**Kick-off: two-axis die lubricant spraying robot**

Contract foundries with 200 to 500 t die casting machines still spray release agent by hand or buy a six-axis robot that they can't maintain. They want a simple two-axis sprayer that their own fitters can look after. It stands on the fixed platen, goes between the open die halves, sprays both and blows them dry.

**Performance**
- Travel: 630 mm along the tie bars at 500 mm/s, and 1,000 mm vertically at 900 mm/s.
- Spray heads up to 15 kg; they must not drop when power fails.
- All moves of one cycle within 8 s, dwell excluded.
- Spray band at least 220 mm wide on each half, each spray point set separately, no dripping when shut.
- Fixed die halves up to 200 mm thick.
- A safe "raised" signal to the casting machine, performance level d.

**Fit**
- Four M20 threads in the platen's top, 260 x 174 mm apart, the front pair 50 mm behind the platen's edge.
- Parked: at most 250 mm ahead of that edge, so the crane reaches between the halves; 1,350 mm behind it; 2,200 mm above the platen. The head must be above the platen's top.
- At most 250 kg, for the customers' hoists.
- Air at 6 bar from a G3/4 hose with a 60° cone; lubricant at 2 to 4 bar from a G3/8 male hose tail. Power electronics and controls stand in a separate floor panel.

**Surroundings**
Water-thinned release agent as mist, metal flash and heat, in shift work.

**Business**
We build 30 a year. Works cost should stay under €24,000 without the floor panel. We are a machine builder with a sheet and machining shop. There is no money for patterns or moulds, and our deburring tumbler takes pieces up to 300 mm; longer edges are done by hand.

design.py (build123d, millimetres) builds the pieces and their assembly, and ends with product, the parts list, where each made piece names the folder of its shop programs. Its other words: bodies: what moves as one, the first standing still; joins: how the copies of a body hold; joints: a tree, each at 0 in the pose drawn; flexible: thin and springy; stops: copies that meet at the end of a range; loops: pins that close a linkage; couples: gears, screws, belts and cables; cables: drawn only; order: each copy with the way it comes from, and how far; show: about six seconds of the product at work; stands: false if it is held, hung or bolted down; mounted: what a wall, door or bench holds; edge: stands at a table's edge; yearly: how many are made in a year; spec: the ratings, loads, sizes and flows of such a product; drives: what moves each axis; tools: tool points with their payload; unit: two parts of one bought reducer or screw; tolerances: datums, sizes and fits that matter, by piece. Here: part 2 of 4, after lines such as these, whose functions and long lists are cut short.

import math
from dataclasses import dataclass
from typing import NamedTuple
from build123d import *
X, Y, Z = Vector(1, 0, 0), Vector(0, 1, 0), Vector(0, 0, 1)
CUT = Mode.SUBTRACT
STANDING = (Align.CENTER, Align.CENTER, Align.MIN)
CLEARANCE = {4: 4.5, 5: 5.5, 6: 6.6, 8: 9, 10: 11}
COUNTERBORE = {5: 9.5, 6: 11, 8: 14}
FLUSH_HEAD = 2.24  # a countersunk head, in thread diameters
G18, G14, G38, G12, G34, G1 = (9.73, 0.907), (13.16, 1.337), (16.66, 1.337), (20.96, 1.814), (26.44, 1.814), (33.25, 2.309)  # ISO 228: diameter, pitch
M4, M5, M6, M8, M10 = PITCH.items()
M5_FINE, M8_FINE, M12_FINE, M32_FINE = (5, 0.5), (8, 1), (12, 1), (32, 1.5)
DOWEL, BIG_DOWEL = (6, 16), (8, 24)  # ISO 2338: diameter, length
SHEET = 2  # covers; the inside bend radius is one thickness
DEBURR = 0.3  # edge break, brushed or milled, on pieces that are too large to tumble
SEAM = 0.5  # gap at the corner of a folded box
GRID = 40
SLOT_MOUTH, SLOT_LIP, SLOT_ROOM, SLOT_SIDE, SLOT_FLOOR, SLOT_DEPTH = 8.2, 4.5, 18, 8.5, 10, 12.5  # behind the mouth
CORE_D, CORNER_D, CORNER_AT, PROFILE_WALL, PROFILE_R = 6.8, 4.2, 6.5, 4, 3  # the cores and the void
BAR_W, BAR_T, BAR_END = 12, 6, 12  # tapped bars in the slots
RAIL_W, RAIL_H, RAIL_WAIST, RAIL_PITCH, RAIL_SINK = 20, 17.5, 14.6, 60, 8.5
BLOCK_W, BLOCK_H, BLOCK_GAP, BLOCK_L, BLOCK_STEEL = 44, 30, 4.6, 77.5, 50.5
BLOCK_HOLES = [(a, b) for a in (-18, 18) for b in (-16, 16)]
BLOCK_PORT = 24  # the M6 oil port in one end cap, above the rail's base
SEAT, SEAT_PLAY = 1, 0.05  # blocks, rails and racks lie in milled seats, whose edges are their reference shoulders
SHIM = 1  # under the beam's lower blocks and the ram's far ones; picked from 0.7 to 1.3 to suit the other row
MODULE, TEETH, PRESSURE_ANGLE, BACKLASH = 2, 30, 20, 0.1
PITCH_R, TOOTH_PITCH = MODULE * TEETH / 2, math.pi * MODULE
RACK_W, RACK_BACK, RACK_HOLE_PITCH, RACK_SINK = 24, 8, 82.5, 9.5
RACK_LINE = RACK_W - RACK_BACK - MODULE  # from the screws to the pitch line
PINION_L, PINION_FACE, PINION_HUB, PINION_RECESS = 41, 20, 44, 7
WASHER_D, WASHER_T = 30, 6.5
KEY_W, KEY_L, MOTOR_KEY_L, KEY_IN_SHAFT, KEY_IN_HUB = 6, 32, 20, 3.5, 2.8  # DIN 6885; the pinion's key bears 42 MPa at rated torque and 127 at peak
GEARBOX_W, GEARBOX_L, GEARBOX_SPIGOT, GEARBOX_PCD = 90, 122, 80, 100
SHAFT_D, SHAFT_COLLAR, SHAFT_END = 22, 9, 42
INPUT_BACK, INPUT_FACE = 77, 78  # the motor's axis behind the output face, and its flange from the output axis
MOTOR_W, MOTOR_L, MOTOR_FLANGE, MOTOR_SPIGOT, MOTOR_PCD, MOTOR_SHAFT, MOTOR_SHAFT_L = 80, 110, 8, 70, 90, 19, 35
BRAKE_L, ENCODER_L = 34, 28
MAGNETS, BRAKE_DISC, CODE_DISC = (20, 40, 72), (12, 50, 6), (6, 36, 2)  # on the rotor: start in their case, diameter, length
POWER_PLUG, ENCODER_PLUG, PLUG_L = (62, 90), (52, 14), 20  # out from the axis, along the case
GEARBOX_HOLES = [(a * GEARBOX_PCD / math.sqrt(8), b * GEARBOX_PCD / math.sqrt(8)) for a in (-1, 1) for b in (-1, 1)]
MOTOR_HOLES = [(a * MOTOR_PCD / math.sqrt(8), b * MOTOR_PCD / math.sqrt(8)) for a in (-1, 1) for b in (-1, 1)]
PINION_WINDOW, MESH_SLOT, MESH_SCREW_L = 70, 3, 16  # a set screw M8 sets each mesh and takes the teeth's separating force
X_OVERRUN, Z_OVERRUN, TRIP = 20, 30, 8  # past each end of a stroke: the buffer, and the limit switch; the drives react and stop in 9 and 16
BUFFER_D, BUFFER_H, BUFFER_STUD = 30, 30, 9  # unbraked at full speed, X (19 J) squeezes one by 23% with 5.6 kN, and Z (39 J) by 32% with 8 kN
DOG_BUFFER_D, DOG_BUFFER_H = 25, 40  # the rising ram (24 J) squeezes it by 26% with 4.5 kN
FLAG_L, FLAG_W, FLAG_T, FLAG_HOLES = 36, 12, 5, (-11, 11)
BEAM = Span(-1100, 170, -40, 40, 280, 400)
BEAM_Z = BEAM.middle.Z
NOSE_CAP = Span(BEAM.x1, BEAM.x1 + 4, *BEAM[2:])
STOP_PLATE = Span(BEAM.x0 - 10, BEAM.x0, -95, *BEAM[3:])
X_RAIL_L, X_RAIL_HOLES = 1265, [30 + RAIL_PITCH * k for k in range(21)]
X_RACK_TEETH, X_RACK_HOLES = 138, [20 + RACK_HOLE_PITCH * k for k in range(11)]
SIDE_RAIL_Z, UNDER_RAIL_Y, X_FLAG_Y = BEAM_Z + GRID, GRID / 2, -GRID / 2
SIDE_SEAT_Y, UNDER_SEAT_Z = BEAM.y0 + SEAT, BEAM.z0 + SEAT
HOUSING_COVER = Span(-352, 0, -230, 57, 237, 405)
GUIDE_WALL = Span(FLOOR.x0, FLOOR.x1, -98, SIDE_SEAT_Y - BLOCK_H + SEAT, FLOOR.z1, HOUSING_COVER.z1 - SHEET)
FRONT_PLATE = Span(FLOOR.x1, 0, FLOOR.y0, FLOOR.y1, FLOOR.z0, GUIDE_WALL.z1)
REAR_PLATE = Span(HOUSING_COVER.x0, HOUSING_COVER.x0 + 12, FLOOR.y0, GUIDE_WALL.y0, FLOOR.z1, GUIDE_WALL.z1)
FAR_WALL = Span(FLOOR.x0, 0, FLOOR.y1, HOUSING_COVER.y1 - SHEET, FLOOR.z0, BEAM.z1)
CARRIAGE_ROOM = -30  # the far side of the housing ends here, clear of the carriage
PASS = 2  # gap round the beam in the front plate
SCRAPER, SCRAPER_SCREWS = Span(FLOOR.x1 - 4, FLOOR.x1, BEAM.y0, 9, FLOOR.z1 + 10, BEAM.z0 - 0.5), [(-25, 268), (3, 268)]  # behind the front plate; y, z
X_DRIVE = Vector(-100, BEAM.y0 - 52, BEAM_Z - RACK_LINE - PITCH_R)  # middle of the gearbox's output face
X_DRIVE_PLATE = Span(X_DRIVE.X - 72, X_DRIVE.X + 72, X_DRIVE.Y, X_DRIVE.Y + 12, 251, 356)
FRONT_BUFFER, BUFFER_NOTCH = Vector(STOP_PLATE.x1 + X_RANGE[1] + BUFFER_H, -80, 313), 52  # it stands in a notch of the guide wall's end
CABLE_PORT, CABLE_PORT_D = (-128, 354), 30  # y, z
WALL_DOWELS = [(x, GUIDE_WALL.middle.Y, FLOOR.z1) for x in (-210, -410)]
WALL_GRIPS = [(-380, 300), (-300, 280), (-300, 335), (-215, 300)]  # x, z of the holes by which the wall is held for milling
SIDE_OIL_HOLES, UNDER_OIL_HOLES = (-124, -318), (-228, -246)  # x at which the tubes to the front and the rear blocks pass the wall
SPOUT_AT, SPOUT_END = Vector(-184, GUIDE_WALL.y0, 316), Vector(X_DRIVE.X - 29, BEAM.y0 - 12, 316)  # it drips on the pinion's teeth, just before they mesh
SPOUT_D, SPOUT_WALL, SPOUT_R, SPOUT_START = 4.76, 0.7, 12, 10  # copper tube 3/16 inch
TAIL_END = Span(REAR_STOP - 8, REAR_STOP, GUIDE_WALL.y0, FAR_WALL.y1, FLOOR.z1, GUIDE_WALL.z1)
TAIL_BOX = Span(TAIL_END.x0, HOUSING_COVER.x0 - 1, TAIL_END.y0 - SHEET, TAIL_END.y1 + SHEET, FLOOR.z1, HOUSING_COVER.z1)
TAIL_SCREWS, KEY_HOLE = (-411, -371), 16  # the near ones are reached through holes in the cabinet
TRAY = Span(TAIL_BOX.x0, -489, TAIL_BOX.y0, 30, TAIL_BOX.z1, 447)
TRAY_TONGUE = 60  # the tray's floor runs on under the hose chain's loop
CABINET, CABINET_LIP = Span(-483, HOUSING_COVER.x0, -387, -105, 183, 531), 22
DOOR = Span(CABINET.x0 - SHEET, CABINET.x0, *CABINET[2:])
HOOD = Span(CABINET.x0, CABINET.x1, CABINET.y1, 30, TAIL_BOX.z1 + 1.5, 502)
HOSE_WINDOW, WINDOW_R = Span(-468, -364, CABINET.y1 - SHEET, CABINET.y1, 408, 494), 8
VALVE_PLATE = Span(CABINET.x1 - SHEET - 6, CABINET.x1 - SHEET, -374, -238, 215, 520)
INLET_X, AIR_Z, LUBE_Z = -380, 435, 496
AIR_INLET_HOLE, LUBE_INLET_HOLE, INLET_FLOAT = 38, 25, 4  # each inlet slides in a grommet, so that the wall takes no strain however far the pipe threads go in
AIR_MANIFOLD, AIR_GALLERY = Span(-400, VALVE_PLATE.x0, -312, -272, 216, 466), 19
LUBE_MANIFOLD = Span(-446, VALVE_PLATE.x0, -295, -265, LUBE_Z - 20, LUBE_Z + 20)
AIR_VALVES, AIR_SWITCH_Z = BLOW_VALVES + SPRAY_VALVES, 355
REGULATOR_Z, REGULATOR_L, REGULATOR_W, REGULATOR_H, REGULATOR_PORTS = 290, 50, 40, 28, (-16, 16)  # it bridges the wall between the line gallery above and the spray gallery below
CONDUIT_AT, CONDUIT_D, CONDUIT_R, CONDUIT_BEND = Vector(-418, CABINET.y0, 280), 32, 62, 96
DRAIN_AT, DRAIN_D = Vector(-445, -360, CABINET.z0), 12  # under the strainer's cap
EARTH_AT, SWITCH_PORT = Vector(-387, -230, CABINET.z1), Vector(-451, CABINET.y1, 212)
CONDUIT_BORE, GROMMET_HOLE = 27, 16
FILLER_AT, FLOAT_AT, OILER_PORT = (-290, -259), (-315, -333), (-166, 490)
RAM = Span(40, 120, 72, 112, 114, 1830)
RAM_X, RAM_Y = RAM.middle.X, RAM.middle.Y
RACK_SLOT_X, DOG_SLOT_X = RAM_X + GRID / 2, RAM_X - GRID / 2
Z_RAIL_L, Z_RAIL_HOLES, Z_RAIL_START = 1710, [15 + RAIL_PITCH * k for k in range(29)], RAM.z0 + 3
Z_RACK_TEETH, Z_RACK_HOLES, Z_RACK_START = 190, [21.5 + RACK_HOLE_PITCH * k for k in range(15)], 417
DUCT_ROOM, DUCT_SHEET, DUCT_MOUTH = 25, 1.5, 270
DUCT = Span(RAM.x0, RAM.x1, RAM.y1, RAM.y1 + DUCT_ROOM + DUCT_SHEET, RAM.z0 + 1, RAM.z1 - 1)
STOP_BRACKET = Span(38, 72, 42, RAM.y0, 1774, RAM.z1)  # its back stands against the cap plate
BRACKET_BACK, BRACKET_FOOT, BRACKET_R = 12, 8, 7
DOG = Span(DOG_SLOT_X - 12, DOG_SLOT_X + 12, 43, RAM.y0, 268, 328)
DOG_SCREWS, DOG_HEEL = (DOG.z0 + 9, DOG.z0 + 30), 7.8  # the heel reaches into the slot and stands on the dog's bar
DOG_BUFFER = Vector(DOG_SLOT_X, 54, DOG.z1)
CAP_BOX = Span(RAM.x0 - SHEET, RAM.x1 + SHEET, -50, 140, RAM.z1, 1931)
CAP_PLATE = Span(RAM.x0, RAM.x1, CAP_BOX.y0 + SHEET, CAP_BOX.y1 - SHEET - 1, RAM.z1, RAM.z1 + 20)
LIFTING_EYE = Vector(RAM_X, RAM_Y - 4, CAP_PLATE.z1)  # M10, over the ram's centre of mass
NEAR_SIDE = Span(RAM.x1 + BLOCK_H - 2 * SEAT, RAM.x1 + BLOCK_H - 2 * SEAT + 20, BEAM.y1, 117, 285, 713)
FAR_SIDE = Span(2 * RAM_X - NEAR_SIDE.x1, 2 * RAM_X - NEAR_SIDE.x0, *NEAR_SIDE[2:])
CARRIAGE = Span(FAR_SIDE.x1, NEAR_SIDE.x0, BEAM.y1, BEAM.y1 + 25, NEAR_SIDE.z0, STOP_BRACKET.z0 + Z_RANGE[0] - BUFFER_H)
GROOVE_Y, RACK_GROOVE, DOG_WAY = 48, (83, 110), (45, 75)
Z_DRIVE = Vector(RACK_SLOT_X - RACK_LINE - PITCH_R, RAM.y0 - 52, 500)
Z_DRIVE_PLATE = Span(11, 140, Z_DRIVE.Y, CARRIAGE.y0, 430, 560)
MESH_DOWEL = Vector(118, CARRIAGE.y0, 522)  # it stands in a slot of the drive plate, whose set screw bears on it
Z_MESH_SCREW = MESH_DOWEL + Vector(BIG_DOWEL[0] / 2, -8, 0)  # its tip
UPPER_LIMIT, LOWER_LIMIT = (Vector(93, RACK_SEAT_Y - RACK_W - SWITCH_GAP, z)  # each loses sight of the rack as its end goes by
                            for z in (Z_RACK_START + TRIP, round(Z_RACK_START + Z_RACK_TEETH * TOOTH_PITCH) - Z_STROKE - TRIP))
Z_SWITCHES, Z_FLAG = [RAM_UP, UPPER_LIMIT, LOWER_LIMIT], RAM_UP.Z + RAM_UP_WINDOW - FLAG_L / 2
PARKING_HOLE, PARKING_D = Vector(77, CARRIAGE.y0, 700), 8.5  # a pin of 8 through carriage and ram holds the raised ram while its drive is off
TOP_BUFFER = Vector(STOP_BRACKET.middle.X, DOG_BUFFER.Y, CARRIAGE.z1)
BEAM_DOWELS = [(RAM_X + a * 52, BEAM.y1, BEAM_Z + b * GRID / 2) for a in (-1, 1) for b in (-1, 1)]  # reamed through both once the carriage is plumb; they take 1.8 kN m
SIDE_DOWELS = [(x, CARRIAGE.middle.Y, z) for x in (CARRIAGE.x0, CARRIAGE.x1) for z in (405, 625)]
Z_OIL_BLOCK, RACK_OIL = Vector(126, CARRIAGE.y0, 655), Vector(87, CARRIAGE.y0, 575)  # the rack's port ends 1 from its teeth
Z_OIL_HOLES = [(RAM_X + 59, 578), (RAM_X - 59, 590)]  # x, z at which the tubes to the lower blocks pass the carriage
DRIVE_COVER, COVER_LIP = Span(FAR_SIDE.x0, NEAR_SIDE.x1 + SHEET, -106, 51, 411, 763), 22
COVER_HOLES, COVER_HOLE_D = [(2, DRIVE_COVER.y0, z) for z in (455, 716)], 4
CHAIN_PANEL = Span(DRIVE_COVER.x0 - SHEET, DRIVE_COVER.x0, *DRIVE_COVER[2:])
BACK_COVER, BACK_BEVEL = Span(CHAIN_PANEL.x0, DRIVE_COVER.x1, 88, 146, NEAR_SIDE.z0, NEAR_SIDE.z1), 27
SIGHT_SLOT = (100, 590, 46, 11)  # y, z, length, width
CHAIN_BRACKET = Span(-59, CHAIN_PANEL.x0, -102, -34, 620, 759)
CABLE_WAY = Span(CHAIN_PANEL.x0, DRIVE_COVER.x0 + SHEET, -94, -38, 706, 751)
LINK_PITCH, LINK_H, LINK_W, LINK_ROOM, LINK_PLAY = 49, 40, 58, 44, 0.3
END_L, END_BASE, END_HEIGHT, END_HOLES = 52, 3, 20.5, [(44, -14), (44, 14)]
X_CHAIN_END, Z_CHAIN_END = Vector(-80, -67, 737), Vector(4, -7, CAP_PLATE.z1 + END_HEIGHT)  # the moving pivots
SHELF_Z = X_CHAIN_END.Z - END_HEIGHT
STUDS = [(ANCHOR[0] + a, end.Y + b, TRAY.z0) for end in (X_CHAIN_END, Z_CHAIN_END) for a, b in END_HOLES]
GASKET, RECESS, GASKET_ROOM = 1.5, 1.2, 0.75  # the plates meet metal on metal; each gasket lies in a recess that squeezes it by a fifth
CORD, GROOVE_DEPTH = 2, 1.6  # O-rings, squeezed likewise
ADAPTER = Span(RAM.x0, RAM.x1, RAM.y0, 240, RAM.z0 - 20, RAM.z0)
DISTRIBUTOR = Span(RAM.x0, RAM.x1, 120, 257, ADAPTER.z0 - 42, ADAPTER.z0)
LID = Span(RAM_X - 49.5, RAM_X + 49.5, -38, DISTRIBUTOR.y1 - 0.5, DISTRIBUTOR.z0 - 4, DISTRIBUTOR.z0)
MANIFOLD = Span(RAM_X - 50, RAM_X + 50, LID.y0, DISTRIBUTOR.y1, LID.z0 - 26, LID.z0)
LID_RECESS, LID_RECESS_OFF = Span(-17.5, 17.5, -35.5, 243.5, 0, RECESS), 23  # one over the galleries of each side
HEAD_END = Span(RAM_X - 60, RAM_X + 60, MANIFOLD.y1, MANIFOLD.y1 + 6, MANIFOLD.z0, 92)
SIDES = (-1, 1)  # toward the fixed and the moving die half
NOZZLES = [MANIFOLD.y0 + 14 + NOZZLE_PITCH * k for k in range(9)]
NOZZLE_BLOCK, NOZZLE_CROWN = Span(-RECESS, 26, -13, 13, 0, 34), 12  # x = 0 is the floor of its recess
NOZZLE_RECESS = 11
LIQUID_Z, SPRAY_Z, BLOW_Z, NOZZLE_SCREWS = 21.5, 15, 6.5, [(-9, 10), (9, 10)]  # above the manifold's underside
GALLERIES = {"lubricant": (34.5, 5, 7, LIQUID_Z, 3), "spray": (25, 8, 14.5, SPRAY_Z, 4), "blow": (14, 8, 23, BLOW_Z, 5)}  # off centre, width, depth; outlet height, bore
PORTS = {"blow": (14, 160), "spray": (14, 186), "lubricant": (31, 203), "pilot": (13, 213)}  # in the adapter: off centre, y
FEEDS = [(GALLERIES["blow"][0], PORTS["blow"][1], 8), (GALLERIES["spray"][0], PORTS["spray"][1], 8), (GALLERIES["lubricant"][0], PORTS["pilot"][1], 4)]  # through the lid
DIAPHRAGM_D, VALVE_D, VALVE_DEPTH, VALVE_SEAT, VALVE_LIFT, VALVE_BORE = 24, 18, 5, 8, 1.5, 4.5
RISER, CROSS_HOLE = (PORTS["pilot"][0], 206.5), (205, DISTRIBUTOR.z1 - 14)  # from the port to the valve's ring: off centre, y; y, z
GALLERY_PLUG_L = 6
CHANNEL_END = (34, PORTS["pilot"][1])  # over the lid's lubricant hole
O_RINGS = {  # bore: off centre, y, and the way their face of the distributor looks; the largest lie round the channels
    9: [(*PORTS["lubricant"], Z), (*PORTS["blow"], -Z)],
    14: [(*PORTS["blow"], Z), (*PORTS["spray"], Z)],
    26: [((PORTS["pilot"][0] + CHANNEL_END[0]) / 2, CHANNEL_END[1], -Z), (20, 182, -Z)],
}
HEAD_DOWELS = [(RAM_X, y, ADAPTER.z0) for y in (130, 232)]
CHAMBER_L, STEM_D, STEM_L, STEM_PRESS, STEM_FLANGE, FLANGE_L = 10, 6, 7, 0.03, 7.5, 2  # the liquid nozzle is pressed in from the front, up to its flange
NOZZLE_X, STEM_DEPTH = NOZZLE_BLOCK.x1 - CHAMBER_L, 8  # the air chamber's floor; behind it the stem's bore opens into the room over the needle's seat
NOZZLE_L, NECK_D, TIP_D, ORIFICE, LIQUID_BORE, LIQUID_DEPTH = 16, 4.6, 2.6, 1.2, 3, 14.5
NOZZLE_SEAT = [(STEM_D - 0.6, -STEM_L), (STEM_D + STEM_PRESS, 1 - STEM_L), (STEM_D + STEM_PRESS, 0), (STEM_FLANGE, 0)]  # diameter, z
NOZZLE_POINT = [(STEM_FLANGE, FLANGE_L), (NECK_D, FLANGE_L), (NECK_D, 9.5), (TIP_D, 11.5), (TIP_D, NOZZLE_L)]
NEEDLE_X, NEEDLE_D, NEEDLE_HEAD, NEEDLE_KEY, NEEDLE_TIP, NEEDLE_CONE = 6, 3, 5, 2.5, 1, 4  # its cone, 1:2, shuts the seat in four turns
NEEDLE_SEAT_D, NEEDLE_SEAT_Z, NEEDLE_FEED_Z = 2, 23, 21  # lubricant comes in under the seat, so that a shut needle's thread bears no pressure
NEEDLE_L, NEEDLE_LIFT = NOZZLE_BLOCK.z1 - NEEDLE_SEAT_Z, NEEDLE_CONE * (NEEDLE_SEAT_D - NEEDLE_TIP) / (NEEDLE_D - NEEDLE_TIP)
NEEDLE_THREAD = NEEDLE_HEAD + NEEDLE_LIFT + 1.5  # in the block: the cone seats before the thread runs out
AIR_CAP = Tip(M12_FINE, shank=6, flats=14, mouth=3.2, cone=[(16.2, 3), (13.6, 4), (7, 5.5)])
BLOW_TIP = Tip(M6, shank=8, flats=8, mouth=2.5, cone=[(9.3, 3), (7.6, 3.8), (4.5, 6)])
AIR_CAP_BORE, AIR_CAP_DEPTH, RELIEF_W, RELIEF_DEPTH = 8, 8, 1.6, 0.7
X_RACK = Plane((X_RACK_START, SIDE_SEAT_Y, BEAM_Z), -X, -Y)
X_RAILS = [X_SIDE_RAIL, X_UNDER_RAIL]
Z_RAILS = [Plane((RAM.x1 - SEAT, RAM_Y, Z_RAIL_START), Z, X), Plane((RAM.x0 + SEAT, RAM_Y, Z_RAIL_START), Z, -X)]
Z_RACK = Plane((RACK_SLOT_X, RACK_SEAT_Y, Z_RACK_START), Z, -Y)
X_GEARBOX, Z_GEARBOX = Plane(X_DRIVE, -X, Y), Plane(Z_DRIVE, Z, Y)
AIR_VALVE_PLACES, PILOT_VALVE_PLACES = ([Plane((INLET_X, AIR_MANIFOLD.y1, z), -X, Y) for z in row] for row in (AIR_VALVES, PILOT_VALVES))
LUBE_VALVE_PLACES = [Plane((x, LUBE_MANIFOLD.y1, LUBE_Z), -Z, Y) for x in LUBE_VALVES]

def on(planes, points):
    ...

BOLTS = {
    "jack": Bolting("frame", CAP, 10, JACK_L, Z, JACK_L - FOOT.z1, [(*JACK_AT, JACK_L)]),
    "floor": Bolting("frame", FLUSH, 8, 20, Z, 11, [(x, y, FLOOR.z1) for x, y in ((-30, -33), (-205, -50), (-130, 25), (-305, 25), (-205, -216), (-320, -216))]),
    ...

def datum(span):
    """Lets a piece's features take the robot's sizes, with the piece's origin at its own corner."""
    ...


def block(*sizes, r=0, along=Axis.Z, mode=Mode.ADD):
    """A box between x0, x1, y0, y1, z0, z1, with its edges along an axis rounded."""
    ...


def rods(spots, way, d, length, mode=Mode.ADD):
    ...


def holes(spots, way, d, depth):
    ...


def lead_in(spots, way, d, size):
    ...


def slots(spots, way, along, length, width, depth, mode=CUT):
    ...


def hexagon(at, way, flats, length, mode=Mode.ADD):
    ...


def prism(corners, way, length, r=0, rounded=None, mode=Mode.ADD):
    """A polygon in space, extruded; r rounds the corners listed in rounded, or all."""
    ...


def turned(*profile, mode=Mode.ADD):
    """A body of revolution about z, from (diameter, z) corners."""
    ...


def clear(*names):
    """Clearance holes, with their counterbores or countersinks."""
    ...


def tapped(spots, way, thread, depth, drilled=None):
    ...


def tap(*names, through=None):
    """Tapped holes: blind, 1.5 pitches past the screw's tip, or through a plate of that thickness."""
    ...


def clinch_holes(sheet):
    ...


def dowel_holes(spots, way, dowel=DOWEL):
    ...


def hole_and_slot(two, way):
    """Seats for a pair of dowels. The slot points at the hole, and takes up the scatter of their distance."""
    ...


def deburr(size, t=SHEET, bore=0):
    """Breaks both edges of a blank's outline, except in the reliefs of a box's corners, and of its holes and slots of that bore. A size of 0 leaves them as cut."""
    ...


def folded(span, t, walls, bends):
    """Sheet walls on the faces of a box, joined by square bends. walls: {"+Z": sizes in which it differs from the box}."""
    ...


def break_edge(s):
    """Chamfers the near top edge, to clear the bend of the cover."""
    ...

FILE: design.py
def make_guide_wall():
    w, p = GUIDE_WALL, X_DRIVE_PLATE
    with BuildPart() as wall, datum(w):
        block(*w)
        break_edge(w)
        block(w.x0, w.x1, w.y1 - SEAT, w.y1, SIDE_RAIL_Z - BLOCK_W / 2, w.z1, mode=CUT)  # the blocks' seat
        block(p.x0 - 1, p.x1 + 1, w.y0, p.y1, w.z0 - 20, p.z1 + 1.5, r=11, along=Axis.Y, mode=CUT)  # the drive plate slides in this recess
        slots([(X_DRIVE.X, w.y0, X_DRIVE.Z - PINION_WINDOW / 2)], Y, Z, 2 * PINION_WINDOW, PINION_WINDOW, w.y1 - w.y0)
        clear("side blocks", "rear to wall")
        tap("wall", "wall nose", "front to wall", "cover top", "tail near", "X oil")
        tap("X drive", through=w.y1 - p.y1)
        hole_and_slot(WALL_DOWELS, Z)
        block(w.x0 - 20, FRONT_BUFFER.X, w.y0, w.y1, FRONT_BUFFER.Z - BUFFER_NOTCH / 2, FRONT_BUFFER.Z + BUFFER_NOTCH / 2, r=11, along=Axis.Y, mode=CUT)
        tapped([FRONT_BUFFER], X, M8, BUFFER_STUD + 2)
        holes([(x, w.y0, SIDE_RAIL_Z) for x in SIDE_OIL_HOLES], Y, 12.5, w.y1 - w.y0)
        holes([(x, w.y0, UNDER_SEAT_Z - BLOCK_PORT) for x in UNDER_OIL_HOLES], Y, 6.6, w.y1 - w.y0)
        tapped([SPOUT_AT], Y, M6, 8, w.y1 - w.y0)
        holes([(x, w.y0, z) for x, z in WALL_GRIPS], Y, 6.6, w.y1 - w.y0)
    return wall.part


def make_oil_spout():
    """It leaves the guide wall along y, and turns toward the pinion."""
    run = SPOUT_END - SPOUT_AT - Y * SPOUT_START
    with BuildPart() as spout:
        with BuildLine() as path:
            FilletPolyline((0, 0), (0, run.Y), (run.X, run.Y), radius=SPOUT_R)
        with BuildSketch(Plane.XZ):
            Circle(SPOUT_D / 2)
            Circle(SPOUT_D / 2 - SPOUT_WALL, mode=CUT)
        sweep(path=path.line)
    return spout.part


def flag_way(x0, x1):
    block(x0, x1, X_FLAG_Y - FLAG_W / 2 - 1, X_FLAG_Y + FLAG_W / 2 + 1, BEAM.z0 - FLAG_T - 1, BEAM.z0, mode=CUT)


def make_scraper():
    """It keeps flash and dried lubricant from riding in under the beam."""
    s = SCRAPER
    with BuildPart() as scraper, datum(s):
        block(*s, r=2, along=Axis.X)
        flag_way(s.x0, s.x1)
        tap("scraper", through=s.x1 - s.x0)
    return scraper.part


def make_front_plate():
    p = FRONT_PLATE
    with BuildPart() as plate, datum(p):
        block(*p)
        break_edge(p)
        block(p.x0, p.x1, BEAM.y0 - PASS, p.y1, BEAM.z0 - PASS, p.z1, mode=CUT)
        block(p.x0, p.x1, BEAM.y0 - RAIL_H - 1, BEAM.y0, SIDE_RAIL_Z - RAIL_W / 2 - 1, SIDE_RAIL_Z + RAIL_W / 2 + 1, mode=CUT)
        block(p.x0, p.x1, BEAM.y0 - RACK_W - 1, BEAM.y0, BEAM_Z + RACK_BACK - RACK_W - 1, BEAM_Z + RACK_BACK + 1, mode=CUT)
        block(p.x0, p.x1, UNDER_RAIL_Y - RAIL_W / 2 - 1, UNDER_RAIL_Y + RAIL_W / 2 + 1, BEAM.z0 - RAIL_H - 1, BEAM.z0, mode=CUT)
        flag_way(p.x0, p.x1)
        clear("front to floor", "front to wall", "scraper")
        tap("cover side")
    return plate.part


def make_rear_plate():
    p = REAR_PLATE
    with BuildPart() as plate, datum(p):
        block(*p)
        break_edge(p)
        holes([(p.x0, *CABLE_PORT)], X, CABLE_PORT_D + 8, p.x1 - p.x0)  # clears the cabinet's grommet
        tap("rear to floor", "rear to wall", "cover side")
        tap("cabinet", through=p.x1 - p.x0)
    return plate.part


def make_far_wall(edge=DEBURR):
    w = FAR_WALL
    with BuildPart() as wall, datum(w):
        block(*w)
        block(CARRIAGE_ROOM, w.x1, w.y0, w.y1, BEAM.z0, w.z1, mode=CUT)
        clear("far wall")
        tap("cover far", "tail far", through=w.y1 - w.y0)
        deburr(edge, w.y1 - w.y0)
    return wall.part


def make_housing_cover(edge=DEBURR):
    c = HOUSING_COVER
    with BuildPart() as cover, datum(c):
        folded(c, SHEET, {"+Z": {}, "-Y": {}, "+Y": {"z0": 372, "x1": CARRIAGE_ROOM}}, [("+Z", "-Y"), ("+Z", "+Y")])
        block(CARRIAGE_ROOM, c.x1, BEAM.y1 - PASS, c.y1, BEAM.z1, c.z1, mode=CUT)
        clear("cover side", "cover top", "cover far")
        deburr(edge)
    return cover.part


def drive_plate(span, gearbox, axis, along):
    """It centres the gearbox; its slots let the pinion move toward the rack to set the backlash."""
    t, fixing = span.y1 - span.y0, BOLTS[f"{axis} drive"]
    with BuildPart() as plate, datum(span):
        block(*span, r=10, along=Axis.Y)
        holes([gearbox.origin], Y, GEARBOX_SPIGOT, t)
        lead_in([gearbox.origin], Y, GEARBOX_SPIGOT, 0.3)
        slots(fixing.spots, Y, along, CLEARANCE[fixing.d] + MESH_SLOT, CLEARANCE[fixing.d], fixing.through)
        clear(f"{axis} gearbox")
        if axis == "Z":
            slots([(UPPER_LIMIT.X, span.y0, span.z0)], Y, Z, 44, 26, t)  # room for the upper limit switch
            slots([MESH_DOWEL], -Y, along, CLEARANCE[8] + MESH_SLOT, CLEARANCE[8], t)
            holes([Z_MESH_SCREW], X, M8[0], span.x1 - Z_MESH_SCREW.X)
    return plate.part


def make_x_drive_plate():
    return drive_plate(X_DRIVE_PLATE, X_GEARBOX, "X", Z)


def make_z_drive_plate():
    return drive_plate(Z_DRIVE_PLATE, Z_GEARBOX, "Z", X)


def make_pinion():
    base_r, root_r, tip_r = PITCH_R * math.cos(math.radians(PRESSURE_ANGLE)), PITCH_R - 1.25 * MODULE, PITCH_R + MODULE
    involute = lambda r: math.tan(math.acos(base_r / r)) - math.acos(base_r / r)
    half = lambda r: (TOOTH_PITCH / 2 - BACKLASH) / (2 * PITCH_R) + involute(PITCH_R) - involute(max(r, base_r))
    point = lambda r, side: (r * math.cos(half(r)), side * r * math.sin(half(r)))
    flank = [base_r + (tip_r - base_r) * (k / 5) ** 1.5 for k in range(6)]
    with BuildPart() as pinion:
        with BuildSketch(mode=Mode.PRIVATE) as tooth:
            with BuildLine():
                for side in SIDES:
                    Spline(*(point(r, side) for r in flank))
                ThreePointArc(point(tip_r, -1), (tip_r, 0), point(tip_r, 1))
                Polyline(point(base_r, 1), point(root_r - 1, 1), point(root_r - 1, -1), point(base_r, -1))
            make_face()
        with BuildSketch(Plane.XY.offset(PINION_L - PINION_FACE)):
            Circle(root_r)
            with PolarLocations(0, TEETH):
                add(tooth.sketch)
        extrude(amount=PINION_FACE)
        Cylinder(PINION_HUB / 2, PINION_L, align=STANDING)
        holes([(0, 0, 0)], Z, SHAFT_D, PINION_L)
        lead_in([(0, 0, 0)], Z, SHAFT_D, 0.6)
        holes([(0, 0, PINION_L)], -Z, WASHER_D + 2, PINION_RECESS)
        block(0, SHAFT_D / 2 + KEY_IN_HUB, -KEY_W / 2, KEY_W / 2, 0, PINION_L, mode=CUT)
    return pinion.part


def make_end_washer():
    sink = (FLUSH_HEAD * 8 - CLEARANCE[8]) / 2
    with BuildPart() as washer:
        turned((CLEARANCE[8], 0), (WASHER_D, 0), (WASHER_D, WASHER_T - 0.5), (WASHER_D - 1, WASHER_T), (FLUSH_HEAD * 8, WASHER_T), (CLEARANCE[8], WASHER_T - sink))
    return washer.part


# ======== Tail box and cabinet


def make_tail_box(edge=DEBURR):
    with BuildPart() as box, datum(TAIL_BOX):
        folded(TAIL_BOX, SHEET, {"+Z": {}, "-Y": {}, "+Y": {"z0": BEAM.z0 - 5}}, [("+Z", "-Y"), ("+Z", "+Y")])  # the far flange is shorter
        clear("tail near", "tail far")
        deburr(edge)
    return box.part


def make_tail_end():
    with BuildPart() as end, datum(TAIL_END):
        block(*TAIL_END, r=SHEET + 0.5, along=Axis.X)
    return end.part


def make_chain_tray(edge=DEBURR):
    with BuildPart() as tray, datum(TRAY):
        folded(TRAY, SHEET, {"-Z": {}, "-Y": {}, "+Y": {}}, [("-Z", "-Y"), ("-Z", "+Y")])
        block(TRAY.x0 - TRAY_TONGUE, TRAY.x0 + TRAY_TONGUE, Z_CHAIN_END.Y - LINK_W / 2 - 1, Z_CHAIN_END.Y + LINK_W / 2 + 1, TRAY.z0, TRAY.z0 + SHEET, r=15)
        holes(STUDS, Z, 5, SHEET)
        deburr(edge)
    return tray.part


def make_cabinet(edge=DEBURR):
    c = CABINET
    with BuildPart() as cabinet, datum(c):
        folded(c, SHEET, {"+X": {}, "-Y": {}, "+Y": {}, "-Z": {"x0": c.x0}, "+Z": {"x0": c.x0}, "-X": {}},
               [("+X", "-Y"), ("+X", "+Y"), ("+X", "-Z"), ("+X", "+Z"), ("-Y", "-X"), ("+Y", "-X")])
        block(c.x0, c.x0 + SHEET, c.y0 + CABINET_LIP, c.y1 - CABINET_LIP, c.z0 + SHEET, c.z1 - SHEET, mode=CUT)  # the doorway, between two lips
        block(*HOSE_WINDOW, r=WINDOW_R, along=Axis.Y, mode=CUT)
        holes([(INLET_X, c.y0, AIR_Z)], Y, AIR_INLET_HOLE, SHEET)
        holes([(INLET_X, c.y0, LUBE_Z)], Y, LUBE_INLET_HOLE, SHEET)
        holes([DRAIN_AT], Z, DRAIN_D, SHEET)
        holes([CONDUIT_AT], Y, 32.5, SHEET)
        holes([(c.x1, *CABLE_PORT)], -X, CABLE_PORT_D, SHEET)
        holes([(c.x1, *OILER_PORT)], -X, GROMMET_HOLE, SHEET)
        holes([SWITCH_PORT], -Y, GROMMET_HOLE, SHEET)
        holes([(x, c.y1, z) for x, _, z in BOLTS["tail near"].spots], -Y, KEY_HOLE, SHEET)
        clinch_holes("Cabinet")
        clear("cabinet", "valve plate", "earth bar", "earth", "oiler to plate")
        deburr(edge)
    return cabinet.part


def make_hood():
    with BuildPart() as hood, datum(HOOD):  # hoses and cables leave under the short rear flange
        folded(HOOD, SHEET, {"+Z": {}, "+X": {}, "+Y": {}, "-X": {"z0": 452}}, [("+Z", "+X"), ("+Z", "+Y"), ("+Z", "-X")])
    return hood.part


def make_door(edge=DEBURR):
    with BuildPart() as door, datum(DOOR):
        block(*DOOR, r=3, along=Axis.X)
        clear("door")
        deburr(edge)
    return door.part


def make_valve_plate():
    with BuildPart() as plate, datum(VALVE_PLATE):
        block(*VALVE_PLATE, r=4, along=Axis.X)
        tap("valve plate", "air manifold", "oiler to plate", through=VALVE_PLATE.x1 - VALVE_PLATE.x0)
        clear("lube manifold")
    return plate.part


def make_air_manifold():
    """Blow and pilot air come from the upper gallery at line pressure; spray air comes from the lower one, behind its own regulator."""
    m = AIR_MANIFOLD
    mid, half = m.middle, (m.y1 - m.y0) / 2
    lower, upper = (REGULATOR_Z + k for k in REGULATOR_PORTS)
    with BuildPart() as manifold, datum(m):
        block(*m)
        tapped([(mid.X, mid.Y, m.z1)], -Z, G12, 14, m.z1 - upper + 6)
        tapped([(mid.X, mid.Y, m.z0)], Z, G12, 14, lower - m.z0 + 6)
        tapped([(mid.X, m.y0, AIR_Z)], Y, G34, 12, half - 2)
        holes([place.origin for place in AIR_VALVE_PLACES], -Y, 10, half - 2)
        holes([place.origin for place in PILOT_VALVE_PLACES], -Y, 4, half - 2)
        holes([(m.x0, mid.Y, z) for z in (lower, upper)], X, 10, half - 2)
        tapped([(m.x0, mid.Y, AIR_SWITCH_Z)], X, G14, 10, half - 2)
        tap("air valves", "regulator")
        clear("air manifold")
    return manifold.part


def make_lubricant_manifold():
    m = LUBE_MANIFOLD
    with BuildPart() as manifold, datum(m):
        block(*m)
        tapped([(m.x0, m.middle.Y, LUBE_Z)], X, G14, 10, INLET_X - m.x0)
        tapped([(INLET_X, m.y0, LUBE_Z)], Y, G12, 10, 13)
        holes([place.origin for place in LUBE_VALVE_PLACES], -Y, 6, 13)
        tap("lube manifold", "lube valves")
    return manifold.part


# ======== Beam and ram


def profile_section(wide, high):
    """A slotted profile of wide x high cells, with a core hole behind each slot and one void."""
    w, h = wide * GRID, high * GRID
    xs, ys = ([(k - (n - 1) / 2) * GRID for k in range(n)] for n in (wide, high))
    mouths = [*(Pos(x, s * h / 2) * Rot(Z=90 + 90 * s) for x in xs for s in SIDES), *(Pos(s * w / 2, y) * Rot(Z=90 * s) for y in ys for s in SIDES)]
    mirrored = lambda half: [*half, *((-x, y) for x, y in reversed(half))]
    slot = mirrored([(SLOT_MOUTH / 2, 0), (SLOT_MOUTH / 2, SLOT_LIP), (SLOT_ROOM / 2, SLOT_LIP), (SLOT_ROOM / 2, SLOT_SIDE), (SLOT_FLOOR / 2, SLOT_DEPTH)])
    node = mirrored([(12, 0), (12, 10), (7, 15), (7, 23), (3, 27)])
    with BuildSketch() as void:
        if high > 1:
            Rectangle(w - 2 * PROFILE_WALL, h - GRID)
        Rectangle(w - GRID, h - 2 * PROFILE_WALL)
        with Locations(*mouths):
            Polygon(*node, align=None, mode=CUT)
    with BuildSketch() as section:
        RectangleRounded(w, h, PROFILE_R)
        add(void.sketch, mode=CUT)
        with Locations(*mouths):
            Polygon(*slot, align=None, mode=CUT)
        with GridLocations(GRID, GRID, wide, high):
            Circle(CORE_D / 2, mode=CUT)
        with GridLocations(w - 2 * CORNER_AT, h - 2 * CORNER_AT, 2, 2):
            Circle(CORNER_D / 2, mode=CUT)
    return section.sketch


def seat_edges(place, rack=False):
    """A point at the foot of each shoulder of the seat in which a rail or rack lies."""
    near, far = (-RACK_BACK, RACK_W - RACK_BACK) if rack else (-RAIL_W / 2, RAIL_W / 2)
    return on([place], [(0, near - SEAT_PLAY / 2, 0), (0, far + SEAT_PLAY / 2, 0)])


def guide_seats(rails, rack, length):
    """The seats run from end to end of the profile."""
    for place in (*rails, rack):
        a, b = (p - place.x_dir * length for p in seat_edges(place, place is rack))
        prism([a, b, b + place.z_dir * SEAT, a + place.z_dir * SEAT], place.x_dir, 2 * length, mode=CUT)


def make_beam():
    with BuildPart() as beam, datum(BEAM):
        add(extrude(Plane((BEAM.x0, 0, BEAM_Z), Y, X) * profile_section(2, 3), BEAM.x1 - BEAM.x0, dir=X, mode=Mode.PRIVATE))
        for b in (BOLTS["nose cap"], BOLTS["stop plate"]):
            holes(b.spots, -b.out, b.d, b.length + 3)
        guide_seats(X_RAILS, X_RACK, BEAM.x1 - BEAM.x0)
        holes(BEAM_DOWELS, -Y, BIG_DOWEL[0], PROFILE_WALL)
    return beam.part


def make_ram():
    with BuildPart() as ram, datum(RAM):
        add(extrude(Pos(RAM_X, RAM_Y, RAM.z0) * profile_section(2, 1), RAM.z1 - RAM.z0, dir=Z, mode=Mode.PRIVATE))
        for b in (BOLTS["cap plate"], BOLTS["adapter"]):
            holes(b.spots, -b.out, b.d, b.sink + b.length + 3)
        guide_seats(Z_RAILS, Z_RACK, RAM.z1 - RAM.z0)
        holes([(PARKING_HOLE.X, RAM.y0, PARKING_HOLE.Z)], Y, PARKING_D, PROFILE_WALL)
    return ram.part


def slot_bar(spots, d, lead=BAR_END, lip=SLOT_LIP - SEAT):
    """It lies under the lips of a slot, along x; the lips' outer face is z = 0."""
    with BuildPart() as bar:
        block(spots[0] - lead, spots[-1] + BAR_END, -BAR_W / 2, BAR_W / 2, -lip - BAR_T, -lip)
        holes([(x, 0, -lip) for x in spots], -Z, d, BAR_T)
    return bar.part


def make_x_rail_bar():
    return slot_bar(X_RAIL_HOLES, 5)


def make_z_rail_bar():
    return slot_bar(Z_RAIL_HOLES, 5)


def make_x_rack_bar():
    return slot_bar(X_RACK_HOLES, 6)


def make_z_rack_bar():
    return slot_bar(Z_RACK_HOLES, 6)


def make_dog_bar():
    """It stands on the head adapter, so that the dog can't slip in its slot."""
    return slot_bar([z - RAM.z0 for z in DOG_SCREWS], 6, DOG_SCREWS[0] - RAM.z0, SLOT_LIP)


def make_flag():
    spots = [(x, 0, FLAG_T) for x in FLAG_HOLES]
    with BuildPart() as flag:
        Box(FLAG_L, FLAG_W, FLAG_T, align=STANDING)
        holes(spots, -Z, CLEARANCE[4], FLAG_T)
        lead_in(spots, -Z, CLEARANCE[4], (FLUSH_HEAD * 4 - CLEARANCE[4]) / 2)
    return flag.part


def make_nose_cap():
    with BuildPart() as cap, datum(NOSE_CAP):
        block(*NOSE_CAP, r=PROFILE_R, along=Axis.X)
        clear("nose cap")
    return cap.part


def make_stop_plate():
    p = STOP_PLATE
    with BuildPart() as plate, datum(p):
        block(*p, r=PROFILE_R, along=Axis.X)
        clear("stop plate")
        holes([(p.x0, 0, BEAM_Z)], X, M8[0], p.x1 - p.x0)
    return plate.part


def make_carriage_plate():
    c = CARRIAGE
    t = c.y1 - c.y0
    with BuildPart() as plate, datum(c):
        block(*c)
        block(*RACK_GROOVE, GROOVE_Y, c.y1, c.z0, c.z1, mode=CUT)
        block(*DOG_WAY, c.y0, c.y1, c.z0 - 10, DOG.z1 + DOG_BUFFER_H + Z_OVERRUN, r=5.5, along=Axis.Y, mode=CUT)  # its end is the ram's upper stop
        holes([(Z_DRIVE.X, c.y0, Z_DRIVE.Z)], Y, PINION_WINDOW, t)
        clear("carriage")
        tap("near side", "far side", "Z oil")
        tap("Z drive", through=t)
        holes([(x, c.y0, z) for x, _, z in Z_SWITCHES], Y, M12_FINE[0], t)
        holes([(x, c.y0, z) for x, z in Z_OIL_HOLES], Y, 6.6, t)
        holes([RACK_OIL], Y, M6[0], t)
        holes([PARKING_HOLE], Y, PARKING_D, t)
        tapped([TOP_BUFFER], -Z, M8, BUFFER_STUD + 2)
        holes(BEAM_DOWELS, Y, BIG_DOWEL[0], t)  # right through, so that drill and reamer pass on into the beam
        dowel_holes([MESH_DOWEL], Y, BIG_DOWEL)
        dowel_holes(SIDE_DOWELS[:2], -X)
        dowel_holes(SIDE_DOWELS[2:], X)
    return plate.part


def side_plate(span, which, out, two_dowels, edge):
    shoulder = RAM_Y - BLOCK_W / 2
    with BuildPart() as plate, datum(span):
        block(*span)
        chamfer(edges().filter_by(Axis.X), DEBURR)
        block(RAM.x0 + SEAT - BLOCK_H - SHIM, RAM.x1 - SEAT + BLOCK_H, shoulder, span.y1, span.z0, span.z1, mode=CUT)  # the blocks' seat
        if edge:  # the seat's shoulder stays sharp
            chamfer([e for e in faces().filter_by(Axis.X).edges() if abs(span.y0 + e.center().Y - shoulder) > SEAT], edge)
        clear(f"{which} side", f"{which} blocks")
        for b in (BOLTS[f"{which} side"], BOLTS[f"{which} blocks"]):
            lead_in(b.spots, -out, COUNTERBORE[b.d], DEBURR)
        tap("drive cover", "chain panel", f"back cover {which}")
        hole_and_slot(two_dowels, out)
    return plate.part


def make_near_side_plate(edge=DEBURR):
    return side_plate(NEAR_SIDE, "near", X, SIDE_DOWELS[2:], edge)


def make_far_side_plate(edge=DEBURR):
    return side_plate(FAR_SIDE, "far", -X, SIDE_DOWELS[:2], edge)


def make_block_shim():
    with BuildPart() as shim:
        block(-BLOCK_STEEL / 2, BLOCK_STEEL / 2, 1 - BLOCK_W / 2, BLOCK_W / 2 - 1, 0, SHIM, r=2)
        holes([(a, b, 0) for a, b in BLOCK_HOLES], Z, CLEARANCE[5], SHIM)
    return shim.part


def make_drive_cover(edge=DEBURR):
    """It comes off by itself; the chain and its cables stay on the chain panel."""
    c = DRIVE_COVER
    walls = {"-X": {"y1": c.y0 + COVER_LIP}, "+X": {}, "+Z": {"y1": CARRIAGE.y0}, "-Z": {"y1": Z_DRIVE.Y - 1}}
    with BuildPart() as cover, datum(c):
        folded(c, SHEET, {"-Y": {}, **walls}, [("-Y", side) for side in walls])
        block(*CABLE_WAY, r=6, along=Axis.X, mode=CUT)
        holes(COVER_HOLES, Y, COVER_HOLE_D, SHEET)
        clinch_holes("Drive cover")
        clear("drive cover")
        deburr(edge)
    return cover.part


def make_chain_panel(edge=DEBURR):
    with BuildPart() as panel, datum(CHAIN_PANEL):
        block(*CHAIN_PANEL, r=2 * SHEET, along=Axis.X)
        block(*CABLE_WAY, r=6, along=Axis.X, mode=CUT)
        clear("chain panel", "drive cover lip")
        deburr(edge)
    return panel.part


def make_chain_bracket():
    b = CHAIN_BRACKET
    cheek = {"z1": b.z1}
    with BuildPart() as bracket, datum(b):  # the web's top is folded in as a shelf for the chain's end
        folded(b._replace(z1=SHELF_Z), SHEET, {"-X": {}, "-Y": cheek, "+Y": cheek, "+Z": {"x1": X_CHAIN_END.X + END_L + 2}}, [("-X", "-Y"), ("-X", "+Y"), ("-X", "+Z")])
        clinch_holes("Chain bracket")
    return bracket.part

def make_back_cover(edge=DEBURR):
    c = BACK_COVER

    def outline(inset):
        bevel = BACK_BEVEL - inset * (2 - math.sqrt(2))
        x0, x1, y1 = c.x0 + inset, c.x1 - inset, c.y1 - inset
        return [(x, y, c.z0) for x, y in ((x1, c.y0), (x1, y1 - bevel), (x1 - bevel, y1), (x0 + bevel, y1), (x0, y1 - bevel), (x0, c.y0))]

    with BuildPart() as cover, datum(c):
        prism(outline(0), Z, c.z1 - c.z0, 2 * SHEET, (1, 2, 3, 4))
        prism(outline(SHEET), Z, c.z1 - c.z0, SHEET, (1, 2, 3, 4), mode=CUT)
        slots([(c.x1, *SIGHT_SLOT[:2])], -X, Z, *SIGHT_SLOT[2:], SHEET)
        clear("back cover near", "back cover far")
        deburr(edge, bore=SIGHT_SLOT[3])
    return cover.part


def make_stop_dog():
    with BuildPart() as dog, datum(DOG):
        block(*DOG)
        block(DOG_SLOT_X - DOG_HEEL / 2, DOG_SLOT_X + DOG_HEEL / 2, DOG.y1, DOG.y1 + SLOT_LIP + BAR_T, DOG_SCREWS[-1] + BAR_END, DOG.z1)
        clear("dog")
        tapped([DOG_BUFFER], -Z, M6, BUFFER_STUD + 2)
    return dog.part


def make_stop_bracket():
    b = STOP_BRACKET
    face, top = b.y1 - BRACKET_BACK, b.z0 + BRACKET_FOOT
    with BuildPart() as bracket, datum(b):
        prism([(b.x0, y, z) for y, z in ((b.y0, b.z0), (b.y1, b.z0), (b.y1, b.z1), (face, b.z1), (face, top), (b.y0, top))], X, b.x1 - b.x0, BRACKET_R, (4,))
        clear("stop bracket")
    return bracket.part


def make_hose_duct(edge=DEBURR):
    d = DUCT
    with BuildPart() as duct, datum(d):
        folded(d, DUCT_SHEET, {"+Y": {"z0": DUCT_MOUTH}, "-X": {}, "+X": {}}, [("+Y", "-X"), ("+Y", "+X")])  # the hoses leave below the web
        block(d.x0, d.x1, d.y1 - 3 * DUCT_SHEET, d.y1, d.z0, DUCT_MOUTH, mode=CUT)  # bend relief
        clear("duct")
        deburr(edge, DUCT_SHEET)
    return duct.part


def make_cap_plate():
    p = CAP_PLATE
    with BuildPart() as plate, datum(p):
        block(*p, r=3)
        block(RAM_X - 24, RAM_X + 24, RAM_Y + 9, p.y1 + 10, p.z0, p.z1, r=7, mode=CUT)  # the hoses go down here
        clear("cap plate")
        tap("cap front", "cap wall", "cap lid", "Z chain")
        holes([LIFTING_EYE], -Z, M10[0], p.z1 - p.z0)
    return plate.part


def make_cap_wall():
    c, e = CAP_BOX, Z_CHAIN_END
    top = c.z1 - SHEET - SEAM
    with BuildPart() as wall, datum(c):
        folded(c, SHEET, {"-X": {"z1": top, "y1": c.y1 - SHEET - SEAM}, "-Y": {"z1": top - 1, "x1": c.x1 - SHEET - 1}}, [("-X", "-Y")])
        block(c.x0, c.x0 + SHEET, e.Y - LINK_W / 2 - 1, e.Y + LINK_W / 2 + 1, c.z0, e.Z + LINK_H / 2 + 2, mode=CUT)
        clear("cap front", "cap wall")
    return wall.part


def make_cap_lid():
    with BuildPart() as lid, datum(CAP_BOX):
        folded(CAP_BOX, SHEET, {"+X": {}, "+Z": {}, "+Y": {}}, [("+X", "+Z"), ("+X", "+Y")])
        clear("cap lid")
    return lid.part


# ======== Spray head


def pair(off, y, z):
    """A place on each side of the head."""
    return [Vector(RAM_X + s * off, y, z) for s in SIDES]


def ring_seats(bore):
    """Where the O-rings of one size lie on the distributor, and the way each face looks."""
    return [(p, out) for off, y, out in O_RINGS[bore] for p in pair(off, y, DISTRIBUTOR.z1 if out == Z else DISTRIBUTOR.z0)]


def channels(starts, ends, way, width, depth):
    for a, b in zip(starts, ends):
        slots([(a + b) / 2], way, b - a, (b - a).length + width, width, depth)


def make_head_adapter():
    a = ADAPTER
    with BuildPart() as adapter, datum(a):
        block(*a, r=PROFILE_R)
        for name, thread in (("blow", G14), ("spray", G14), ("lubricant", G18), ("pilot", G18)):
            tapped(pair(*PORTS[name], a.z1), -Z, thread, 10, a.z1 - a.z0)
        holes(pair(*PORTS["pilot"], a.z0), Z, VALVE_D, 1)  # pilot air spreads over the diaphragm
        clear("adapter", "head")
        hole_and_slot(HEAD_DOWELS, Z)
    return adapter.part


def make_diaphragm():
    with BuildPart() as disc:
        Cylinder(DIAPHRAGM_D / 2, GASKET, align=STANDING)
    return disc.part


def make_distributor():
    d, (cross_y, cross_z) = DISTRIBUTOR, CROSS_HOLE
    valves, height, drop = pair(*PORTS["pilot"], d.z1), d.z1 - d.z0, d.z1 - cross_z + 4
    with BuildPart() as distributor, datum(d):
        block(*d, r=PROFILE_R)
        for bore in O_RINGS:
            for seat, out in ring_seats(bore):
                holes([seat], -out, bore + 2 * CORD, GROOVE_DEPTH)
        holes(valves, -Z, DIAPHRAGM_D + 1, RECESS)
        holes(valves, -Z, VALVE_D, VALVE_DEPTH)  # lubricant runs from this ring over the seat in its middle, until pilot air presses the diaphragm on it
        rods([p - Z * VALVE_DEPTH for p in valves], Z, VALVE_SEAT, VALVE_DEPTH - RECESS - VALVE_LIFT)
        holes(valves, -Z, VALVE_BORE, height)
        channels(pair(*PORTS["pilot"], d.z0), pair(*CHANNEL_END, d.z0), Z, VALVE_BORE + 0.5, 6)
        holes(pair(*PORTS["lubricant"], d.z1) + pair(*RISER, d.z1), -Z, VALVE_BORE, drop)
        for s, mouth in zip(SIDES, pair(d.x1 - RAM_X, cross_y, cross_z)):
            tapped([mouth], -s * X, M6, GALLERY_PLUG_L + 1.5, d.x1 - RAM_X - RISER[0] + 4)
        holes(pair(*PORTS["blow"], d.z1) + pair(*PORTS["spray"], d.z1), -Z, 8.5, height)
        channels(pair(*PORTS["spray"], d.z0), pair(*FEEDS[1][:2], d.z0), Z, 9, 8)
        tap("head", "manifold")
        dowel_holes(HEAD_DOWELS, Z)
    return distributor.part


def make_manifold_lid():
    with BuildPart() as lid, datum(LID):
        block(*LID)
        for off, y, d in FEEDS:
            holes(pair(off, y, LID.z0), Z, d, LID.z1 - LID.z0)
        clear("manifold", "lid")
    return lid.part


def make_lid_gasket():
    r, room = LID_RECESS, GASKET_ROOM
    with BuildPart() as gasket:
        block(r.x0 + room, r.x1 - room, r.y0 + room, r.y1 - room, -GASKET / 2, GASKET / 2, r=4)
        for off, y, d in FEEDS:
            holes([(off - LID_RECESS_OFF, y, -GASKET / 2)], Z, d + 0.5, GASKET)
    return gasket.part


def make_manifold():
    m = MANIFOLD
    with BuildPart() as manifold, datum(m):
        block(*m)
        with Locations(*pair(LID_RECESS_OFF, 0, m.z1 - RECESS)):
            block(*LID_RECESS, r=4, mode=CUT)
        for off, width, depth, height, bore in GALLERIES.values():  # each gallery is deeper than the one outside it, so that its outlets pass beneath
            channels(pair(off, NOZZLES[0] - 3, m.z1), pair(off, NOZZLES[-1] + 3, m.z1), -Z, width, depth)
            for s in SIDES:
                holes([(RAM_X + s * (m.x1 - RAM_X), y, m.z0 + height) for y in NOZZLES], -s * X, bore, m.x1 - RAM_X - off)
        clear("manifold")
        tap("lid", "near nozzles", "far nozzles", "head end")
    return manifold.part


def port_face(width, depth, mode):
    """A strip over a nozzle's three ports, behind x = 0."""
    slots([(0, 0, (LIQUID_Z + BLOW_Z) / 2)], -X, Z, LIQUID_Z - BLOW_Z + width, width, depth, mode)


def make_nozzle_gasket():
    with BuildPart() as gasket:
        port_face(NOZZLE_RECESS - 2 * GASKET_ROOM, GASKET, Mode.ADD)
        for *_, height, bore in GALLERIES.values():
            holes([(0, 0, height)], -X, bore + 0.5, GASKET)
    return gasket.part


def make_head_end_plate():
    with BuildPart() as plate, datum(HEAD_END):
        block(*HEAD_END, r=3, along=Axis.Y)
        clear("head end")
    return plate.part


def make_nozzle_block():
    length = NOZZLE_BLOCK.x1
    with BuildPart() as body:
        block(*NOZZLE_BLOCK, r=4, along=Axis.X)
        block(*NOZZLE_BLOCK._replace(z0=-2 * NOZZLE_CROWN), r=NOZZLE_CROWN, along=Axis.X, mode=Mode.INTERSECT)
        port_face(NOZZLE_RECESS, RECESS, CUT)
        tapped([(length, 0, LIQUID_Z)], -X, M12_FINE, AIR_CAP.shank + 2, CHAMBER_L)  # air chamber
        holes([(NOZZLE_X, 0, LIQUID_Z)], -X, STEM_D, STEM_DEPTH)
        tapped([(NEEDLE_X, 0, NOZZLE_BLOCK.z1)], -Z, M5_FINE, NEEDLE_THREAD, NEEDLE_L)
        holes([(NEEDLE_X, 0, NEEDLE_SEAT_Z)], -Z, NEEDLE_SEAT_D, NEEDLE_LIFT + 0.5)  # its mouth is the needle's seat
        holes([(0, 0, NEEDLE_FEED_Z)], X, NEEDLE_SEAT_D, NEEDLE_X)
        holes([(0, 0, SPRAY_Z)], X, 4, NOZZLE_X + 3)  # spray air breaks into the chamber's side
        tapped([(length, 0, BLOW_Z)], -X, M6, BLOW_TIP.shank + 2, length)
        holes([(length, y, z) for y, z in NOZZLE_SCREWS], -X, CLEARANCE[4], length + RECESS)
    return body.part


def drilled(z, d, depth):
    """A hole along z that ends in a drill's point."""
    turned((0, z), (d, z), (d, z + depth), (0, z + depth + 0.3 * d), mode=CUT)


def make_liquid_nozzle():
    """Its flange bears on z = 0."""
    with BuildPart() as nozzle:
        turned((ORIFICE, -STEM_L), *NOZZLE_SEAT, *NOZZLE_POINT, (ORIFICE, NOZZLE_L))
        drilled(-STEM_L, LIQUID_BORE, LIQUID_DEPTH)
    return nozzle.part


def make_needle():
    """It meters one nozzle, or shuts it off; a nylon patch on its thread seals it and keeps the setting. Its top lies on z = 0 and it points along z."""
    d = M5_FINE[0]
    with BuildPart() as needle:
        turned((0, 0), (d, 0), (d, NEEDLE_HEAD - 0.5), (d - 1, NEEDLE_HEAD), (NEEDLE_D, NEEDLE_HEAD), (NEEDLE_D, NEEDLE_L - NEEDLE_CONE), (NEEDLE_TIP, NEEDLE_L), (0, NEEDLE_L))
        drilled(0, NEEDLE_KEY, NEEDLE_KEY + 0.5)
        hexagon((0, 0, 0), Z, NEEDLE_KEY, NEEDLE_KEY, CUT)
    return needle.part


def tip_body(tip):
    d, (corners, _), (_, end) = tip.thread[0], tip.cone[0], tip.cone[-1]
    relief = d - 2 * RELIEF_DEPTH
    turned((tip.mouth, -tip.shank), *tip.chamfer, (d, -RELIEF_W), (relief, -RELIEF_W), (relief, 0), (corners, 0), *tip.cone, (tip.mouth, end))
    hexagon((0, 0, -tip.shank), Z, tip.flats, tip.shank + end, Mode.INTERSECT)


def make_air_cap():
    with BuildPart() as cap:
        tip_body(AIR_CAP)
        drilled(-AIR_CAP.shank, AIR_CAP_BORE, AIR_CAP_DEPTH)
    return cap.part


def make_blow_tip():
    with BuildPart() as tip:
        tip_body(BLOW_TIP)
    return tip.part


# ======== Bought: guides and drives


def rail_bar(x0, x1, play=0, mode=Mode.ADD):
    w, n, h = RAIL_W / 2 + play, RAIL_WAIST / 2 + play, RAIL_H
    half = [(w, 0), (w, 0.45 * h), (n, 0.58 * h), (n, 0.68 * h), (w, 0.8 * h), (w, h - 1 + play), (w - 1, h + play)]
    prism([(x0, y, z) for y, z in (*half, *((-y, z) for y, z in reversed(half)))], X, x1 - x0, mode=mode)


def make_rail(length, spots):
    with BuildPart() as rail:
        rail_bar(0, length)
        w = RAIL_W / 2  # its ends are chamfered, to enter the blocks
        prism([(x, y, 0) for x, y in ((0, 1 - w), (2, -w), (length - 2, -w), (length, 1 - w), (length, w - 1), (length - 2, w), (2, w), (0, w - 1))], Z, RAIL_H, mode=Mode.INTERSECT)
        with Locations(*((x, 0, RAIL_H) for x in spots)):
            CounterBoreHole(3, COUNTERBORE[5] / 2, RAIL_SINK, RAIL_H)
    return rail.part


def make_ball_block():
    with BuildPart() as carriage:
        block(-BLOCK_STEEL / 2, BLOCK_STEEL / 2, -BLOCK_W / 2, BLOCK_W / 2, BLOCK_GAP, BLOCK_H)
        block(-BLOCK_L / 2, BLOCK_L / 2, 0.5 - BLOCK_W / 2, BLOCK_W / 2 - 0.5, BLOCK_GAP, BLOCK_H - 1.5)  # end caps with wipers
        rail_bar(-BLOCK_L, BLOCK_L, 0.04, CUT)
        holes([(a, b, BLOCK_H) for a, b in BLOCK_HOLES], -Z, 5, 6.5)
        holes([(BLOCK_L / 2, 0, BLOCK_PORT)], -X, M6[0], 7.5)
    return carriage.part


def make_rack(teeth, spots):
    slope = math.tan(math.radians(PRESSURE_ANGLE))
    root, tip = RACK_LINE - 1.25 * MODULE, RACK_LINE + MODULE
    at_root, at_tip = TOOTH_PITCH / 4 - 1.25 * MODULE * slope, TOOTH_PITCH / 4 + MODULE * slope
    tooth = ((at_root, root), (at_tip, tip), (TOOTH_PITCH - at_tip, tip), (TOOTH_PITCH - at_root, root))
    length = teeth * TOOTH_PITCH
    with BuildPart() as rack:
        prism([(0, -RACK_BACK, 0), (0, root, 0), *((k * TOOTH_PITCH + x, y, 0) for k in range(teeth) for x, y in tooth), (length, root, 0), (length, -RACK_BACK, 0)], Z, RACK_W)
        with Locations(*((x, 0, RACK_W) for x in spots)):
            CounterBoreHole(3.5, COUNTERBORE[6] / 2, RACK_SINK, RACK_W)
    return rack.part


def output_shaft(play=0, mode=Mode.ADD):
    wheel = 15 - INPUT_BACK
    rods([(0, 0, wheel)], Z, 30 + 2 * play, SHAFT_COLLAR - wheel, mode)
    rods([(0, 0, wheel - play)], Z, 70 + 2 * play, 18 + 2 * play, mode)


def input_shaft(flange, way, play=0, mode=Mode.ADD):
    rods([flange + way * (6 - play)], way, 34 + 2 * play, 34 + 2 * play, mode)
    rods([flange + way * 39], way, 29 + 2 * play, 21 + play, mode)


def make_gearbox():
    """The output points along z, the motor sits toward +x."""
    w, m = GEARBOX_W / 2, MOTOR_W / 2
    with BuildPart() as case:
        block(-w, w, -w, w, -GEARBOX_L, -INPUT_BACK + w, r=6)
        block(-w, w, -w, w, -16, 0, r=6)
        rods([(0, 0, 0)], -Z, GEARBOX_W - 4, INPUT_BACK)
        rods([(0, 0, 0)], Z, GEARBOX_SPIGOT - 0.04, 8)
        block(w, INPUT_FACE, -m, m, -INPUT_BACK - m, -INPUT_BACK + m, r=4, along=Axis.X)  # the motor's adapter
        output_shaft(0.04, CUT)
        input_shaft(Vector(INPUT_FACE, 0, -INPUT_BACK), -X, 0.04, CUT)
        holes([(INPUT_FACE, 0, -INPUT_BACK)], -X, MOTOR_SPIGOT, 3.5)
        holes([(INPUT_FACE, 0, -INPUT_BACK)], -X, MOTOR_SHAFT + 8, 10)
        holes([(a, b, 0) for a, b in GEARBOX_HOLES], -Z, 6, 14)
        holes([(INPUT_FACE, a, b - INPUT_BACK) for a, b in MOTOR_HOLES], -X, 6, 14)
    return case.part


def make_gearbox_output():
    with BuildPart() as shaft:
        output_shaft()
        turned((0, 0), (SHAFT_D - 0.02, 0), (SHAFT_D - 0.02, SHAFT_END - 0.8), (SHAFT_D - 1.6, SHAFT_END), (0, SHAFT_END))
        slots([(SHAFT_D / 2, 0, SHAFT_END)], -X, Z, 2 * KEY_L, KEY_W, KEY_IN_SHAFT)
        holes([(0, 0, SHAFT_END)], -Z, 8, 19)
    return shaft.part


def make_gearbox_input():
    with BuildPart() as hub:
        input_shaft(Vector(), -Z)
        holes([(0, 0, 0)], -Z, MOTOR_SHAFT, MOTOR_SHAFT_L + 1)
        block(0, MOTOR_SHAFT / 2 + KEY_IN_HUB, -KEY_W / 2, KEY_W / 2, -MOTOR_SHAFT_L, 0, mode=CUT)
    return hub.part


def make_key():
    """Its square end lies under the end washer."""
    floor = SHAFT_D / 2 - KEY_IN_SHAFT
    with BuildPart() as key:
        block(floor, floor + KEY_W, -KEY_W / 2, KEY_W / 2, SHAFT_END - KEY_L + KEY_W / 2, SHAFT_END)
        rods([(floor, 0, SHAFT_END - KEY_L + KEY_W / 2)], X, KEY_W, KEY_W)
    return key.part


def motor_case(length):
    """The square case, relieved at the corners for the flange screws."""
    m, n = MOTOR_W / 2, MOTOR_W / 2 - 15
    quarter = ((m, -n), (m, n), (n, n))
    prism([Vector(x, y, 0).rotate(Axis.Z, 90 * k) for k in range(4) for x, y in quarter], Z, length, 2)


def angled_plug(out, along, d):
    rods([(0, MOTOR_W / 2 - 1, along)], Y, d - 4, out - MOTOR_W / 2)
    rods([(d / 2, out, along)], -X, d, d / 2 + PLUG_L)


def rotor_body(end, discs, play=0, mode=Mode.ADD):
    rods([(0, 0, -MOTOR_SHAFT_L)], Z, MOTOR_SHAFT + 2 * play, MOTOR_SHAFT_L + end + play, mode)
    for z, d, length in discs:
        rods([(0, 0, z - play)], Z, d + 10 * play, length + 2 * play, mode)


def make_motor():
    """The flange lies on z = 0 and the shaft points to -z."""
    with BuildPart() as motor:
        motor_case(MOTOR_L)
        block(-MOTOR_W / 2, MOTOR_W / 2, -MOTOR_W / 2, MOTOR_W / 2, 0, MOTOR_FLANGE, r=4)
        rods([(0, 0, 0)], -Z, MOTOR_SPIGOT - 0.04, 3)
        angled_plug(*POWER_PLUG, 22)
        rotor_body(MOTOR_L, [MAGNETS], 0.04, CUT)
        holes([(a, b, 0) for a, b in MOTOR_HOLES], Z, CLEARANCE[6], MOTOR_FLANGE)
    return motor.part


def make_brake():
    with BuildPart() as brake:
        motor_case(BRAKE_L)
        rotor_body(BRAKE_L, [BRAKE_DISC], 0.15, CUT)
    return brake.part


def make_encoder():
    with BuildPart() as encoder:
        motor_case(ENCODER_L)
        angled_plug(*ENCODER_PLUG, 16)
        rotor_body(ENCODER_L / 2, [CODE_DISC], 0.5, CUT)
    return encoder.part
